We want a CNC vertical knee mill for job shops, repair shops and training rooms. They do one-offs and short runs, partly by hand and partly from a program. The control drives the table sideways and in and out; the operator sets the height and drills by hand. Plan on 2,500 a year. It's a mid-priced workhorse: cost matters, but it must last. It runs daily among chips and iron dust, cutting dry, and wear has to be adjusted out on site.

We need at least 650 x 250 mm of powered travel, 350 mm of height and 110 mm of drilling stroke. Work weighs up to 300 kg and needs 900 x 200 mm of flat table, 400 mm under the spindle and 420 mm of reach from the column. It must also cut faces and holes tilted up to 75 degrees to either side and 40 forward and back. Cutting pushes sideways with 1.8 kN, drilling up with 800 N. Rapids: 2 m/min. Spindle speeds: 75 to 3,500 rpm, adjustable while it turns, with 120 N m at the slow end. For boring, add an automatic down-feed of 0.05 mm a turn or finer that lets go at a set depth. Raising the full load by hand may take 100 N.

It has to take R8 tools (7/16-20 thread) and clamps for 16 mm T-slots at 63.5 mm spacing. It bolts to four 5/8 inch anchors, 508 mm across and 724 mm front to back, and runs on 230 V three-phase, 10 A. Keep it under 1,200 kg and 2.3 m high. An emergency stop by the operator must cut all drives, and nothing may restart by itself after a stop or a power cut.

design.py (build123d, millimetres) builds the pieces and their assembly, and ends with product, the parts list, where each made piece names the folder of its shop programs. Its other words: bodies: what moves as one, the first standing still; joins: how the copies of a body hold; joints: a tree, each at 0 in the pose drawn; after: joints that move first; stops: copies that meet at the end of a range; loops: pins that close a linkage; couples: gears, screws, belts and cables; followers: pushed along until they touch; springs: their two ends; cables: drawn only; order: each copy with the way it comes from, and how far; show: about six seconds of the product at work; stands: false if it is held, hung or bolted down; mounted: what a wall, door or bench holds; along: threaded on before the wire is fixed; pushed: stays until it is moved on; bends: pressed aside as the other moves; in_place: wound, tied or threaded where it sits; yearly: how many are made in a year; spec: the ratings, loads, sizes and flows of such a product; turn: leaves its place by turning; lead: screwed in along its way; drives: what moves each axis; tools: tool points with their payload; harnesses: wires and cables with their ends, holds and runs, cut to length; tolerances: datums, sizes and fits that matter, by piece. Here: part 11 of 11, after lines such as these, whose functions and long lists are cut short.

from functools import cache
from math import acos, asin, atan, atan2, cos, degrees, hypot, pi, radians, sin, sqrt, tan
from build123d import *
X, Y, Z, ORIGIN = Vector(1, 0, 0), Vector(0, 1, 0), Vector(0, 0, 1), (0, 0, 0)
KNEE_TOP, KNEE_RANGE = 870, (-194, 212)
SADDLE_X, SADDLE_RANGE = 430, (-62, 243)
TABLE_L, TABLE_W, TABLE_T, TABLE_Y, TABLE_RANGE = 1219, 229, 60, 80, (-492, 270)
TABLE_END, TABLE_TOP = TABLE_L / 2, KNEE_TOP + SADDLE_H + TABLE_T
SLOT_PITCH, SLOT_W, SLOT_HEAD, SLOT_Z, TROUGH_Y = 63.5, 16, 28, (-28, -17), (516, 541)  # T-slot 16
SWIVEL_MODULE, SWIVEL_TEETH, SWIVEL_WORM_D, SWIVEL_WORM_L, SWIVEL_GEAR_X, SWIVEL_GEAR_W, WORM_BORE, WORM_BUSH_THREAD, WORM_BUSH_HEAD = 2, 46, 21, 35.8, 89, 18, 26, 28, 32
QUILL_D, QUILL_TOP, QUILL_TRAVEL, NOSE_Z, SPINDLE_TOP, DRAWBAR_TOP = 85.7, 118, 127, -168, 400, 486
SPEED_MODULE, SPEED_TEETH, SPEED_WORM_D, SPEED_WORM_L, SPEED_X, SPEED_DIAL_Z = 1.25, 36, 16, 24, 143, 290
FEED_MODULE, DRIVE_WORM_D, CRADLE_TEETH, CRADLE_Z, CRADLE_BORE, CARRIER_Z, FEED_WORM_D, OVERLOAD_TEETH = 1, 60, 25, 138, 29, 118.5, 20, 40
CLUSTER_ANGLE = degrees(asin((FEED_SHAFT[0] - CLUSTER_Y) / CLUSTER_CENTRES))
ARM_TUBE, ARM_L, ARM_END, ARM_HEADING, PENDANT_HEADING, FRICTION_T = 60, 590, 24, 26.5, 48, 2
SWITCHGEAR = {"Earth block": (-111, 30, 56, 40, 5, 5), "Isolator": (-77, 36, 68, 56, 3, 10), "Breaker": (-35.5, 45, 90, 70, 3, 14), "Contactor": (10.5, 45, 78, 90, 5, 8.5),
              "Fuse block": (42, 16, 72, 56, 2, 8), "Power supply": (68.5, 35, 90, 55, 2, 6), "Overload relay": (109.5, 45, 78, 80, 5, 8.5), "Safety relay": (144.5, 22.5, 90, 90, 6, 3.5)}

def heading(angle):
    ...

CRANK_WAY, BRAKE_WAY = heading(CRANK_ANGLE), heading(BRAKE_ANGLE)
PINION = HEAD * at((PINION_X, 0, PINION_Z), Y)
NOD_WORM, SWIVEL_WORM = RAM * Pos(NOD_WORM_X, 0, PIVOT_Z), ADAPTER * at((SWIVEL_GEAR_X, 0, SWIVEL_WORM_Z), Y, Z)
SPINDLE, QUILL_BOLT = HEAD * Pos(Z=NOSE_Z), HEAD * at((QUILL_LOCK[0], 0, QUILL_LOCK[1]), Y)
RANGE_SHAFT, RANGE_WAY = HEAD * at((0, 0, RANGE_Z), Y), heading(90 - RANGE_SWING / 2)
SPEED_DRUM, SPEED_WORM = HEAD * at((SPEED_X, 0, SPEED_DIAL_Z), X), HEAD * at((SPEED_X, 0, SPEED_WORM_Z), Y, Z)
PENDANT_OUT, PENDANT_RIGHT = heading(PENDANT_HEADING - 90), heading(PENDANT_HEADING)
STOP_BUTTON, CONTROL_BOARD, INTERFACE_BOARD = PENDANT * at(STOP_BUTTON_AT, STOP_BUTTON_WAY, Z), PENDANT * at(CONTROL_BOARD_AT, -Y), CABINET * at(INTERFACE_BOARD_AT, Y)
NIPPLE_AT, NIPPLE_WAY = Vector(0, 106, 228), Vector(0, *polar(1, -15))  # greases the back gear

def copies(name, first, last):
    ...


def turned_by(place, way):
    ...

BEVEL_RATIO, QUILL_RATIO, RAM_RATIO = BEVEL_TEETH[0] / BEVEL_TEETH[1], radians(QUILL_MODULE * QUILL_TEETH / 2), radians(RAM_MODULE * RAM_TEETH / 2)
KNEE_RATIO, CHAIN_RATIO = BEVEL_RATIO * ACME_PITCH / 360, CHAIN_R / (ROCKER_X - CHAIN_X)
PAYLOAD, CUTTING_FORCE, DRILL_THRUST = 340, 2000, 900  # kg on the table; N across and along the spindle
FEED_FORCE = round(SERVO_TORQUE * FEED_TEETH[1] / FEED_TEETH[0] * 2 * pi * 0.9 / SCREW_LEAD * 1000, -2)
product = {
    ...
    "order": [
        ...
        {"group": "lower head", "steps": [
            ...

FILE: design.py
            {"group": "cluster shaft", "steps": [
                {"put": ["Cluster shaft-1"]},
                {"put": ["Mitre gear 16-1"], "from": Z, "travel": 20},
            ]},
            {"put": ["@cluster shaft"], "from": Z, "travel": 150},
            {"group": "cradle shaft", "steps": [
                {"put": ["Cradle shaft-1"]},
                {"put": ["Cradle bush-1"], "from": -Y, "travel": 40},
                {"put": ["Mitre gear 16-2"], "from": -Y, "travel": 20},
            ]},
            {"put": ["@cradle shaft"], "from": Y, "travel": 140},
            {"group": "engage knob", "steps": [
                {"put": ["Engage knob-1"]},
                {"put": ["Feed drive wheel-1"], "from": -Y, "travel": 30},
                {"put": ["Set screw M5x5-1"], "from": X, "travel": 15},
            ]},
            {"put": ["@engage knob"], "from": Y, "travel": 90},
            {"put": ["Set screw M6x20-1"], "from": -X, "travel": 30},
            {"put": ["Ball plunger M8-2", "Plunger ball M8-2"], "from": -X, "travel": 30},
            {"put": [*copies("Oil cup", 1, 2)], "from": Y, "travel": 20},
            {"group": "feed gears", "steps": [
                {"put": ["Middle feed gear-1"]},
                {"put": ["Slow feed gear-1"], "from": Z, "travel": 20},
            ]},
            {"put": ["@feed gears"], "from": -Y, "travel": 60},
            {"put": ["Fast feed gear-1"], "path": [heading(CLUSTER_ANGLE) * 4, Y * -60]},
            {"put": ["Mitre gear 20-1"], "from": -Y, "travel": 60},
            {"put": ["Feed spindle-1"], "from": Z, "travel": 180},
            {"put": [*copies("Dowel 3x14", 1, 3)], "from": -Y, "travel": 50},
            {"group": "rear mitre", "steps": [
                {"put": ["Reversing hub-1"]},
                {"put": ["Reversing mitre-1"], "from": -X, "travel": 20},
            ]},
            {"put": ["@rear mitre"], "path": [-X * 3.5, Y * -60]},
            {"group": "front mitre", "steps": [
                {"put": ["Reversing hub-2"]},
                {"put": ["Reversing mitre-2"], "from": X, "travel": 20},
            ]},
            {"put": ["@front mitre"], "path": [X * 3.5, Y * -60]},
            {"put": ["Feed worm-1"], "from": -Y, "travel": 60},
            {"group": "feed shaft", "steps": [
                {"put": ["Feed shaft-1"]},
                {"put": ["Reversing rod-1"], "from": X, "travel": 140},
                {"put": ["Reversing knob-1"], "from": X, "travel": 15},
                {"put": ["Ball plunger M3-1", "Plunger ball M3-1"], "from": -Z, "travel": 15},
            ]},
            {"put": ["@feed shaft"], "from": X, "travel": 140},
            {"put": ["Dowel 3x16-1"], "from": -Y, "travel": 50},
            {"put": ["Dowel 3x12-1"], "from": -Y, "travel": 50},
            {"put": ["Overload wheel-1"], "from": -Y, "travel": 50, "lead": pi * FEED_WORM_D * OVERLOAD_TEETH, "at": PINION.position},
            {"put": ["Retaining ring 16-1"], "from": -Y, "travel": 30},
            {"put": ["Release spring-1"], "from": -Y, "travel": 30},
            {"group": "feed clutch", "steps": [
                {"put": ["Clutch ring-1"]},
                {"put": [*copies("Clutch ball", 1, 3)], "from": Y, "travel": 10},
                {"put": ["Overload springs-1"], "from": -Y, "travel": 15},
                {"put": ["Clutch plunger-1"], "from": -Y, "travel": 15},
                {"put": ["Button screw M3x10-1"], "from": Y, "travel": 25},
            ]},
            {"put": ["@feed clutch"], "from": -Y, "travel": 30},
            {"group": "feed cover", "steps": [
                {"put": ["Feed cover-1"]},
                {"put": ["Dowel 3x10-1"], "from": Y, "travel": 20},
                {"put": ["Feed shifter-1"], "from": Y, "travel": 40},
                {"put": ["Feed selector-1"], "from": -Y, "travel": 30},
                {"put": ["Dowel 3x20-1"], "from": Z, "travel": 40},
                {"put": ["Ball plunger M8-1", "Plunger ball M8-1"], "from": -Y, "travel": 25},
                {"put": ["Stud M8x25-1"], "from": -X, "travel": 20},
                {"put": ["Ball knob 25-2"], "from": -X, "travel": 25},
            ]},
            {"put": ["@feed cover"], "from": -Y, "travel": 30},
            {"put": [*copies("Button screw M4x16", 1, 4)], "from": -Y, "travel": 18},
            {"put": ["Feed bush-1"], "from": X, "travel": 100},
            {"put": ["Clutch cover-1"], "from": -Y, "travel": 40},
            {"put": [*copies("Button screw M4x10", 3, 4)], "from": -Y, "travel": 35},
            {"group": "trip bracket", "steps": [
                {"put": ["Trip bracket-1"]},
                {"put": ["Latch spring-1"], "from": Z, "travel": 50},
                {"put": ["Trip plunger-1"], "from": Z, "travel": 125},
                {"put": ["Trip shaft-1"], "from": -Y, "travel": 40},
                {"put": ["Retaining ring 16-2"], "from": Y, "travel": 10},
                {"put": ["Nut M6-1"], "from": -Z, "travel": 25},
            ]},
            {"put": ["@trip bracket"], "from": -Y, "travel": 40},
            {"put": [*copies("Button screw M5x16", 13, 14)], "from": -Y, "travel": 50},
            {"put": ["Trip arm-1"], "from": -Z, "travel": 20},
            {"put": ["Nut M6-2", "Button screw M6x16-1"], "from": -Z, "travel": 25},
            {"put": ["Trip spring-1"], "from": X, "travel": 50},
            {"put": ["Trip rod-1"], "from": X, "travel": 140},
            {"put": ["Feed lever-1"], "from": -Z, "travel": 60},
            {"put": ["Ball knob 20-1"], "from": -Z, "travel": 25},
        ]},
        {"put": ["@lower head"], "from": X, "travel": 180},
        {"put": ["Swivel worm-1"], "from": Y, "travel": 140, "lead": pi * SWIVEL_MODULE, "at": SWIVEL_WORM.position},
        {"put": ["Worm bush-1"], "from": Y, "travel": 100},
        {"put": [*copies("Washer M12", 7, 10)], "from": X, "travel": 70},
        {"put": [*copies("Nut M12", 4, 7)], "from": X, "travel": 70},
        {"put": ["Reader block-1"], "from": X, "travel": 30},
        {"put": ["Lower scale post-1"], "from": X, "travel": 30},
        {"put": ["Upper scale post-1"], "from": X, "travel": 70},
        {"put": ["Scale bar-1", "Scale reader-1"], "from": X, "travel": 40},
        {"put": ["Button screw M5x40-1"], "from": X, "travel": 55},
        {"put": ["Cap screw M5x75-1"], "from": X, "travel": 120},
        {"put": [*copies("Cap screw M4x50", 1, 2)], "from": X, "travel": 90},
        {"put": ["Gear housing-1"], "from": Z, "travel": 230},
        {"put": [*copies("Cap screw M10x25", 1, 3)], "from": Z, "travel": 90},
        {"put": ["Grease nipple-1"], "from": NIPPLE_WAY, "travel": 15},
        {"group": "spline hub", "steps": [
            {"put": ["Spline hub-1"]},
            {"put": ["Key 16x10x20-1"], "from": X, "travel": 12},
            {"put": ["Bull gear-1"], "from": Z, "travel": 40},
            {"group": "bearing sleeve", "steps": [
                {"put": ["Bearing sleeve-1"]},
                {"put": ["Bearing 6908 inner ring-2", "Bearing 6908 outer ring-2"], "from": -Z, "travel": 25},
                {"put": ["Hub spacer-1"], "from": Z, "travel": 50},
                {"put": ["Bearing 6908 inner ring-3", "Bearing 6908 outer ring-3"], "from": Z, "travel": 25},
            ]},
            {"put": ["@bearing sleeve"], "from": -Z, "travel": 70},
            {"put": ["Tab washer MB8-1"], "from": -Z, "travel": 25},
            {"put": ["Locknut KM8-1"], "from": -Z, "travel": 25},
        ]},
        {"put": ["@spline hub"], "from": Z, "travel": 260},
        {"group": "countershaft", "steps": [
            {"put": ["Countershaft-1"]},
            {"put": ["Bearing 6203 inner ring-1", "Bearing 6203 outer ring-1"], "from": -Z, "travel": 50},
            {"put": ["Bearing 6203 inner ring-2", "Bearing 6203 outer ring-2"], "from": Z, "travel": 50},
        ]},
        {"put": ["@countershaft"], "path": [Z * 13, X * -8, Z * 80]},
        {"put": ["Range shaft-1"], "from": Y, "travel": 90},
        {"put": ["Set screw M6x6-2"], "from": -Z, "travel": 21},
        {"put": ["Ball plunger M8-3", "Plunger ball M8-3"], "from": -X, "travel": 30},
        {"put": ["Short lever-1"], "from": turned_by(RANGE_SHAFT, RANGE_WAY), "travel": 25},
        {"put": ["Ball knob 25-3"], "from": turned_by(RANGE_SHAFT, RANGE_WAY), "travel": 25},
        {"put": [*copies("Dowel 6x16", 2, 3)], "from": Z, "travel": 20},
        {"put": ["Belt housing base-1"], "from": Z, "travel": 170},
        {"put": [*copies("Cap screw M6x16", 3, 6)], "from": Z, "travel": 31},
        {"put": [*copies("Dowel 6x16", 4, 7)], "from": Z, "travel": 20},
        {"put": ["Key 5x5x25-1"], "from": X, "travel": 12},
        {"put": ["Key 5x5x25-2"], "from": -X, "travel": 12},
        {"put": ["Counter pulley-1"], "from": Z, "travel": 40},
        {"put": ["Wide washer M8-2"], "from": Z, "travel": 20},
        {"put": ["Button screw M8x16-2"], "from": Z, "travel": 31},
        {"group": "spindle pulley", "steps": [
            {"put": ["Pulley hub-1"]},
            {"put": ["Brake bearing cap-1"], "from": Z, "travel": 210},
            {"put": ["Bearing 6008 inner ring-1", "Bearing 6008 outer ring-1"], "from": Z, "travel": 180},
        ]},
        {"put": ["@spindle pulley"], "from": Z, "travel": 170},
        {"put": ["Back gear belt-1"], "in_place": "wound"},
        {"put": [*copies("Cap screw M6x40", 1, 3)], "from": Z, "travel": 55},
        {"group": "left brake shoe", "steps": [
            {"put": ["Left brake shoe-1"]},
            {"put": ["Brake lining-1"], "from": Z, "travel": 60},
        ]},
        {"put": ["@left brake shoe"], "from": Z, "travel": 30},
        {"put": ["Shoulder screw-1"], "from": Z, "travel": 50},
        {"put": ["Dowel 3x16-2"], "from": Z, "travel": 30},
        {"group": "right brake shoe", "steps": [
            {"put": ["Right brake shoe-1"]},
            {"put": ["Brake lining-2"], "from": Z, "travel": 60},
        ]},
        {"put": ["@right brake shoe"], "from": Z, "travel": 30},
        {"put": ["Shoulder screw-2"], "from": Z, "travel": 50},
        {"put": ["Dowel 3x16-3"], "from": Z, "travel": 30},
        {"put": ["Brake spring-1"], "from": Z, "travel": 30},
        {"put": ["Key 12x6x32-1"], "from": X, "travel": 12},
        {"put": ["Fixed spindle disc-1"], "from": Z, "travel": 170},
        {"put": ["Key 12x6x63-1"], "from": X, "travel": 12},
        {"group": "sliding spindle disc", "steps": [
            {"put": ["Sliding spindle disc-1"]},
            {"put": ["Spindle disc bush-1"], "from": Z, "travel": 60},
            {"group": "shift housing", "steps": [
                {"put": ["Shift housing-1"]},
                {"put": ["Bearing 6011 inner ring-1", "Bearing 6011 outer ring-1"], "from": -Z, "travel": 30},
            ]},
            {"put": ["@shift housing"], "from": Z, "travel": 40},
        ]},
        {"put": ["@sliding spindle disc"], "from": Z, "travel": 110},
        {"put": ["Speed change plate-1"], "from": Z, "travel": 70},
        {"put": ["Chain stud-1"], "from": Z, "travel": 20},
        {"put": ["Retaining ring 40-1"], "from": Z, "travel": 40},
        {"put": ["Dowel 5x16-1"], "from": -Y, "travel": 30},
        {"put": ["Dowel 5x16-2"], "from": Y, "travel": 30},
        {"put": ["Belt housing-1"], "from": Z, "travel": 210},
        {"put": ["Brake shaft-1"], "from": BRAKE_WAY, "travel": 50},
        {"put": ["Set screw M5x10-1"], "from": Z, "travel": 170},
        {"put": [*copies("Cap screw M6x20", 20, 21), "Cap screw M6x20-24"], "path": [Z * -22, Y * -160]},
        {"put": [*copies("Cap screw M6x20", 22, 23), "Cap screw M6x20-25"], "path": [Z * -22, Y * 160]},
        {"put": ["Short lever-2"], "from": -Z, "travel": 25},
        {"put": ["Ball knob 20-2"], "from": -Z, "travel": 25},
        {"put": ["Dowel 6x40-1"], "from": Y, "travel": 170},
        {"group": "top bearing cap", "steps": [
            {"put": ["Top bearing cap-1"]},
            {"put": ["Bearing 6007 inner ring-1", "Bearing 6007 outer ring-1"], "from": -Z, "travel": 30},
        ]},
        {"put": ["@top bearing cap"], "from": Z, "travel": 30},
        {"put": [*copies("Cap screw M6x16", 7, 9)], "from": Z, "travel": 31},
        {"group": "spindle motor", "steps": [
            {"put": ["Spindle motor case-1", "Spindle motor shaft-1"]},
            {"put": ["Key 8x7x90-1"], "from": X, "travel": 12},
            {"put": ["Fixed motor disc-1"], "from": -Z, "travel": 140},
            {"group": "sliding motor disc", "steps": [
                {"put": ["Sliding motor disc-1"]},
                {"put": ["Motor disc bush-1"], "from": -Z, "travel": 60},
            ]},
            {"put": ["@sliding motor disc"], "from": -Z, "travel": 100},
            {"put": ["Disc spring-1"], "from": -Z, "travel": 70},
            {"put": ["Spring collar-1"], "from": -Z, "travel": 25},
            {"put": ["Cap screw M8x20-6"], "from": -Z, "travel": 35},
        ]},
        {"put": ["@spindle motor"], "from": Z, "travel": 200},
        {"put": [*copies("Hex bolt M8x20", 1, 2)], "path": [Z * 21, Y * 200]},
        {"put": [*copies("Hex bolt M8x20", 3, 4)], "path": [Z * 21, Y * -200]},
        {"put": ["Vari belt-1"], "in_place": "wound"},
        {"put": ["Motor pulley cover-1"], "from": -Z, "travel": 20},
        {"put": [*copies("Cap screw M4x12", 1, 3)], "from": -Z, "travel": 27},
        {"group": "dial housing", "steps": [
            {"put": ["Dial housing-1"]},
            {"group": "speed dial", "steps": [
                {"put": ["Speed drum-1"]},
                {"put": ["Speed dial-1"], "from": X, "travel": 30},
                {"put": ["Dowel 3x10-3", "Set screw M4x5-1"], "from": -X, "travel": 40},
            ]},
            {"put": ["@speed dial"], "from": -X, "travel": 50},
            {"put": ["Speed worm-1"], "from": Y, "travel": 125, "lead": pi * SPEED_MODULE, "at": SPEED_WORM.position},
            {"put": ["Set screw M6x12-2"], "from": X, "travel": 27},
            {"put": ["Speed wheel-1"], "from": Y, "travel": 30},
            {"put": ["Speed handle-1"], "from": Y, "travel": 20},
            {"put": ["Dowel 3x20-2"], "from": -Z, "travel": 70},
        ]},
        {"put": ["@dial housing"], "from": X, "travel": 45},
        {"put": [*copies("Cap screw M5x35", 1, 4)], "from": X, "travel": 50},
        {"group": "drum switch", "steps": [
            {"put": ["Drum switch-1", "Switch handle-1"]},
            {"put": ["Switch plate-1"], "from": Y, "travel": 20},
            {"put": [*copies("Button screw M5x12", 1, 2)], "from": Y, "travel": 27},
        ]},
        {"put": ["@drum switch"], "from": -Y, "travel": 30},
        {"put": [*copies("Button screw M6x12", 1, 2)], "from": -Y, "travel": 16},
        {"put": ["Collet-1"], "from": -Z, "travel": 120},
        {"put": ["End mill-1"], "from": -Z, "travel": 40},
        {"put": ["Drawbar washer-1"], "from": Z, "travel": 80},
        {"group": "drawbar", "steps": [
            {"put": ["Drawbar-1"]},
            {"put": ["Drawbar head-1"], "from": Z, "travel": 40},
            {"put": ["Dowel 4x20-2"], "from": X, "travel": 30},
        ]},
        {"put": ["@drawbar"], "from": Z, "travel": 560},

        {"put": ["Arm bracket-1"], "from": Z, "travel": 30},
        {"put": [*copies("Cap screw M12x30", 1, 2)], "from": Z, "travel": 45},
        {"put": ["Dowel 5x16-3"], "from": Z, "travel": 20},
        {"put": ["Friction washer-1"], "from": Z, "travel": 20},
        {"put": ["Pendant arm-1"], "from": Z, "travel": 20},
        {"put": ["Tube plug-1"], "from": -heading(ARM_HEADING), "travel": 20},
        {"put": ["Tube plug-2"], "from": heading(ARM_HEADING), "travel": 20},
        {"put": ["Wave washer M20-1"], "from": Z, "travel": 20},
        {"put": ["Arm post-1"], "from": Z, "travel": 90},
        {"put": ["Washer M16-1"], "from": -Z, "travel": 25},
        {"put": ["Nut M16-1"], "from": -Z, "travel": 25},
        {"put": ["Set screw M6x16-1"], "from": Y, "travel": 30},
        {"put": ["Friction washer-2"], "from": -Z, "travel": 20},
        {"group": "pendant", "steps": [
            {"put": ["Pendant case-1"]},
            {"put": ["Pendant bracket-1"], "from": -PENDANT_OUT, "travel": 20},
            {"put": [*copies("Button screw M6x10", 1, 4)], "from": PENDANT_OUT, "travel": 130},
            {"put": ["Dowel 5x16-4"], "from": Z, "travel": 130},
            {"put": ["Cable gland-1"], "from": -PENDANT_OUT, "travel": 90},
            {"put": ["Gland nut-1"], "from": PENDANT_OUT, "travel": 130},
            {"put": ["Stop button-1"], "from": turned_by(STOP_BUTTON, Z), "travel": 60},
            {"put": ["Stop button nut-1"], "path": [turned_by(STOP_BUTTON, Z * -50), PENDANT_OUT * 100]},
            {"put": ["Control board-1"], "from": PENDANT_OUT, "travel": 120},
            {"put": [*copies("Button screw M3x6", 1, 4)], "from": PENDANT_OUT, "travel": 120},
        ]},
        {"put": ["@pendant"], "path": [Z * -10, PENDANT_OUT * 80]},
        {"put": ["Wave washer M20-2"], "from": Z, "travel": 20},
        {"put": ["Arm pivot-1"], "from": Z, "travel": 90},
        {"put": ["Set screw M6x16-2"], "from": PENDANT_RIGHT, "travel": 30},
        {"put": ["Cable hanger-1"], "from": Z, "travel": 40},
        {"put": [*copies("Button screw M4x20", 1, 3)], "from": Z, "travel": 35},
        {"group": "cabinet", "steps": [
            {"put": ["Cabinet-1"]},
            {"put": [*copies("Clinch nut M4", 1, 6)], "path": [Y * -20, Z * 400]},
            {"put": [*copies("Standoff M5x14", 1, 4)], "from": -Y, "travel": 20},
            {"put": ["Earth stud-1"], "from": X, "travel": 20},
            {"put": ["Cabinet end-1"], "from": Z, "travel": 30},
            {"put": ["Cabinet end-2"], "from": -Z, "travel": 30},
            {"put": ["Nut M5-1"], "path": [X * -40, Y * 80]},
        ]},
        {"put": ["@cabinet"], "from": Y, "travel": 40},
        {"put": [*copies("Cap screw M8x16", 5, 8)], "from": Y, "travel": 180},
        {"put": ["Reset button-1"], "from": X, "travel": 30},
        {"put": ["Reset button nut-1"], "path": [X * -60, Y * 120]},
        {"put": [*copies("Panel socket", 1, 6)], "from": -X, "travel": 40},
        {"put": [*copies("Socket nut", 1, 6), *copies("Tie mount", 1, 2)], "path": [X * 60, Y * 120]},
        {"group": "mounting plate", "steps": [
            {"put": ["Mounting plate-1"]},
            {"put": ["Clinch nut M6-1", *copies("Standoff M3x10", 1, 4)], "from": -Y, "travel": 20},
            {"put": ["DIN rail-1", "Upright duct-1", *copies("Cross duct", 1, 2), "Transformer-1"], "from": Y, "travel": 20},
            {"put": [*copies("Button screw M4x6", 1, 8), "Wide washer M6-1", "Interface board-1"], "from": Y, "travel": 80},
            {"put": ["Cap screw M6x60-1", *copies("Button screw M3x6", 5, 8)], "from": Y, "travel": 80},
            {"put": ["Isolator-1", "Isolator shaft-1"], "from": Y, "travel": 80},
            {"put": [f"{name}-1" for name in SWITCHGEAR if name != "Isolator"], "from": Y, "travel": 150},
        ]},
        {"put": ["@mounting plate"], "from": Y, "travel": 160},
        {"put": [*copies("Button screw M5x10", 2, 5)], "from": Y, "travel": 160},
        {"put": ["Nut M5-2"], "path": [X * -40, Y * 80]},
        {"put": ["Upright duct cover-1", *copies("Cross duct cover", 1, 2)], "from": Y, "travel": 100},
        {"group": "lid", "steps": [
            {"put": ["Cabinet lid-1"]},
            {"put": ["Lid gasket-1"], "from": -Y, "travel": 20},
            {"put": ["Isolator plate-1", "Isolator knob-1"], "from": Y, "travel": 20},
            {"put": ["Isolator nut-1"], "from": -Y, "travel": 20},
        ]},
        {"put": ["@lid"], "from": Y, "travel": 30},
        {"put": [*copies("Button screw M4x12", 7, 12)], "from": Y, "travel": 25},
        {"put": ["Twin clamp-1"], "from": -Y, "travel": 40},
        {"put": ["Button screw M6x35-1"], "from": -Y, "travel": 60},
        {"put": ["Twin clamp-2"], "from": -X, "travel": 40},
        {"put": ["Button screw M6x35-2"], "from": -X, "travel": 60},
        {"put": ["Cable clip-1"], "from": Y, "travel": 20},
        {"put": ["Button screw M4x10-5"], "from": Y, "travel": 25},
        {"put": ["Cable clip-2"], "from": Z, "travel": 20},
        {"put": ["Button screw M4x10-6"], "from": Z, "travel": 25},
        {"put": ["Cable clip-3"], "from": Z, "travel": 20},
        {"put": ["Button screw M4x10-7"], "from": Z, "travel": 25},
        {"put": [*copies("Cable plug", 1, 6)], "from": -X, "travel": 40},
        {"group": "pendant panel", "steps": [
            {"put": ["Pendant panel-1"]},
            {"put": ["Display-1"], "from": -PENDANT_OUT, "travel": 20},
            {"put": [*copies("Button screw M3x5", 1, 4), *copies("Hex spacer", 1, 4)], "from": -PENDANT_OUT, "travel": 30},
            {"put": ["Keypad foil-1", *copies("Keypad key", 1, 34)], "from": PENDANT_OUT, "travel": 20},
        ]},
        {"put": ["@pendant panel"], "from": PENDANT_OUT, "travel": 110},
        {"put": [*copies("Cap screw M4x10", 1, 4)], "from": -PENDANT_OUT, "travel": 23},
    ],
    "show": [
        {"move": {"knee crank": 60 / KNEE_RATIO}, "seconds": 1},
        {"move": {"quill lever": 100 / QUILL_RATIO, "spindle": -720}, "seconds": 1},
        {"move": {"x axis": -300, "y axis": -60, "spindle": -1800}, "seconds": 1.5, "steady": True},
        {"move": {"y axis": 40, "spindle": -2520}, "seconds": 1, "steady": True},
        {"move": {"x axis": 0, "y axis": 0, "spindle": -3240}, "seconds": 1, "steady": True},
        {"move": {"quill lever": 0, "knee crank": 0}, "seconds": 1},
    ],
    "spec": {
        "grams": 1015000,
        "size": [1474, 1733, 2134], "volts": 230, "watts": 2400, "rpm": 4200,
        "work": [{"drive": "x axis", "by": "motor", "out": "x axis", "travel": TABLE_RANGE[1] - TABLE_RANGE[0], "newtons": CUTTING_FORCE, "rated": FEED_FORCE},
                 {"drive": "y axis", "by": "motor", "out": "y axis", "travel": SADDLE_RANGE[1] - SADDLE_RANGE[0], "newtons": CUTTING_FORCE, "rated": FEED_FORCE},
                 {"drive": "knee crank", "by": "arm", "out": "knee", "travel": KNEE_RANGE[1] - KNEE_RANGE[0], "newtons": 10 * PAYLOAD},
                 {"drive": "quill lever", "by": "arm", "out": "quill", "travel": QUILL_TRAVEL, "newtons": DRILL_THRUST}],
        "loads": [{"on": "Spindle-1", "newtons": CUTTING_FORCE, "way": Y, "at": SPINDLE.position}, {"on": "Spindle-1", "newtons": DRILL_THRUST, "way": Z, "at": SPINDLE.position},
                  {"on": "Table-1", "newtons": 10 * PAYLOAD, "way": -Z, "at": (SADDLE_X + SLOT_PITCH / 2, 0, TABLE_TOP)}],
        "mates": [["Spindle-1", "R8 spindle"], ["Table-1", "T-slot 16"]],
    },
}
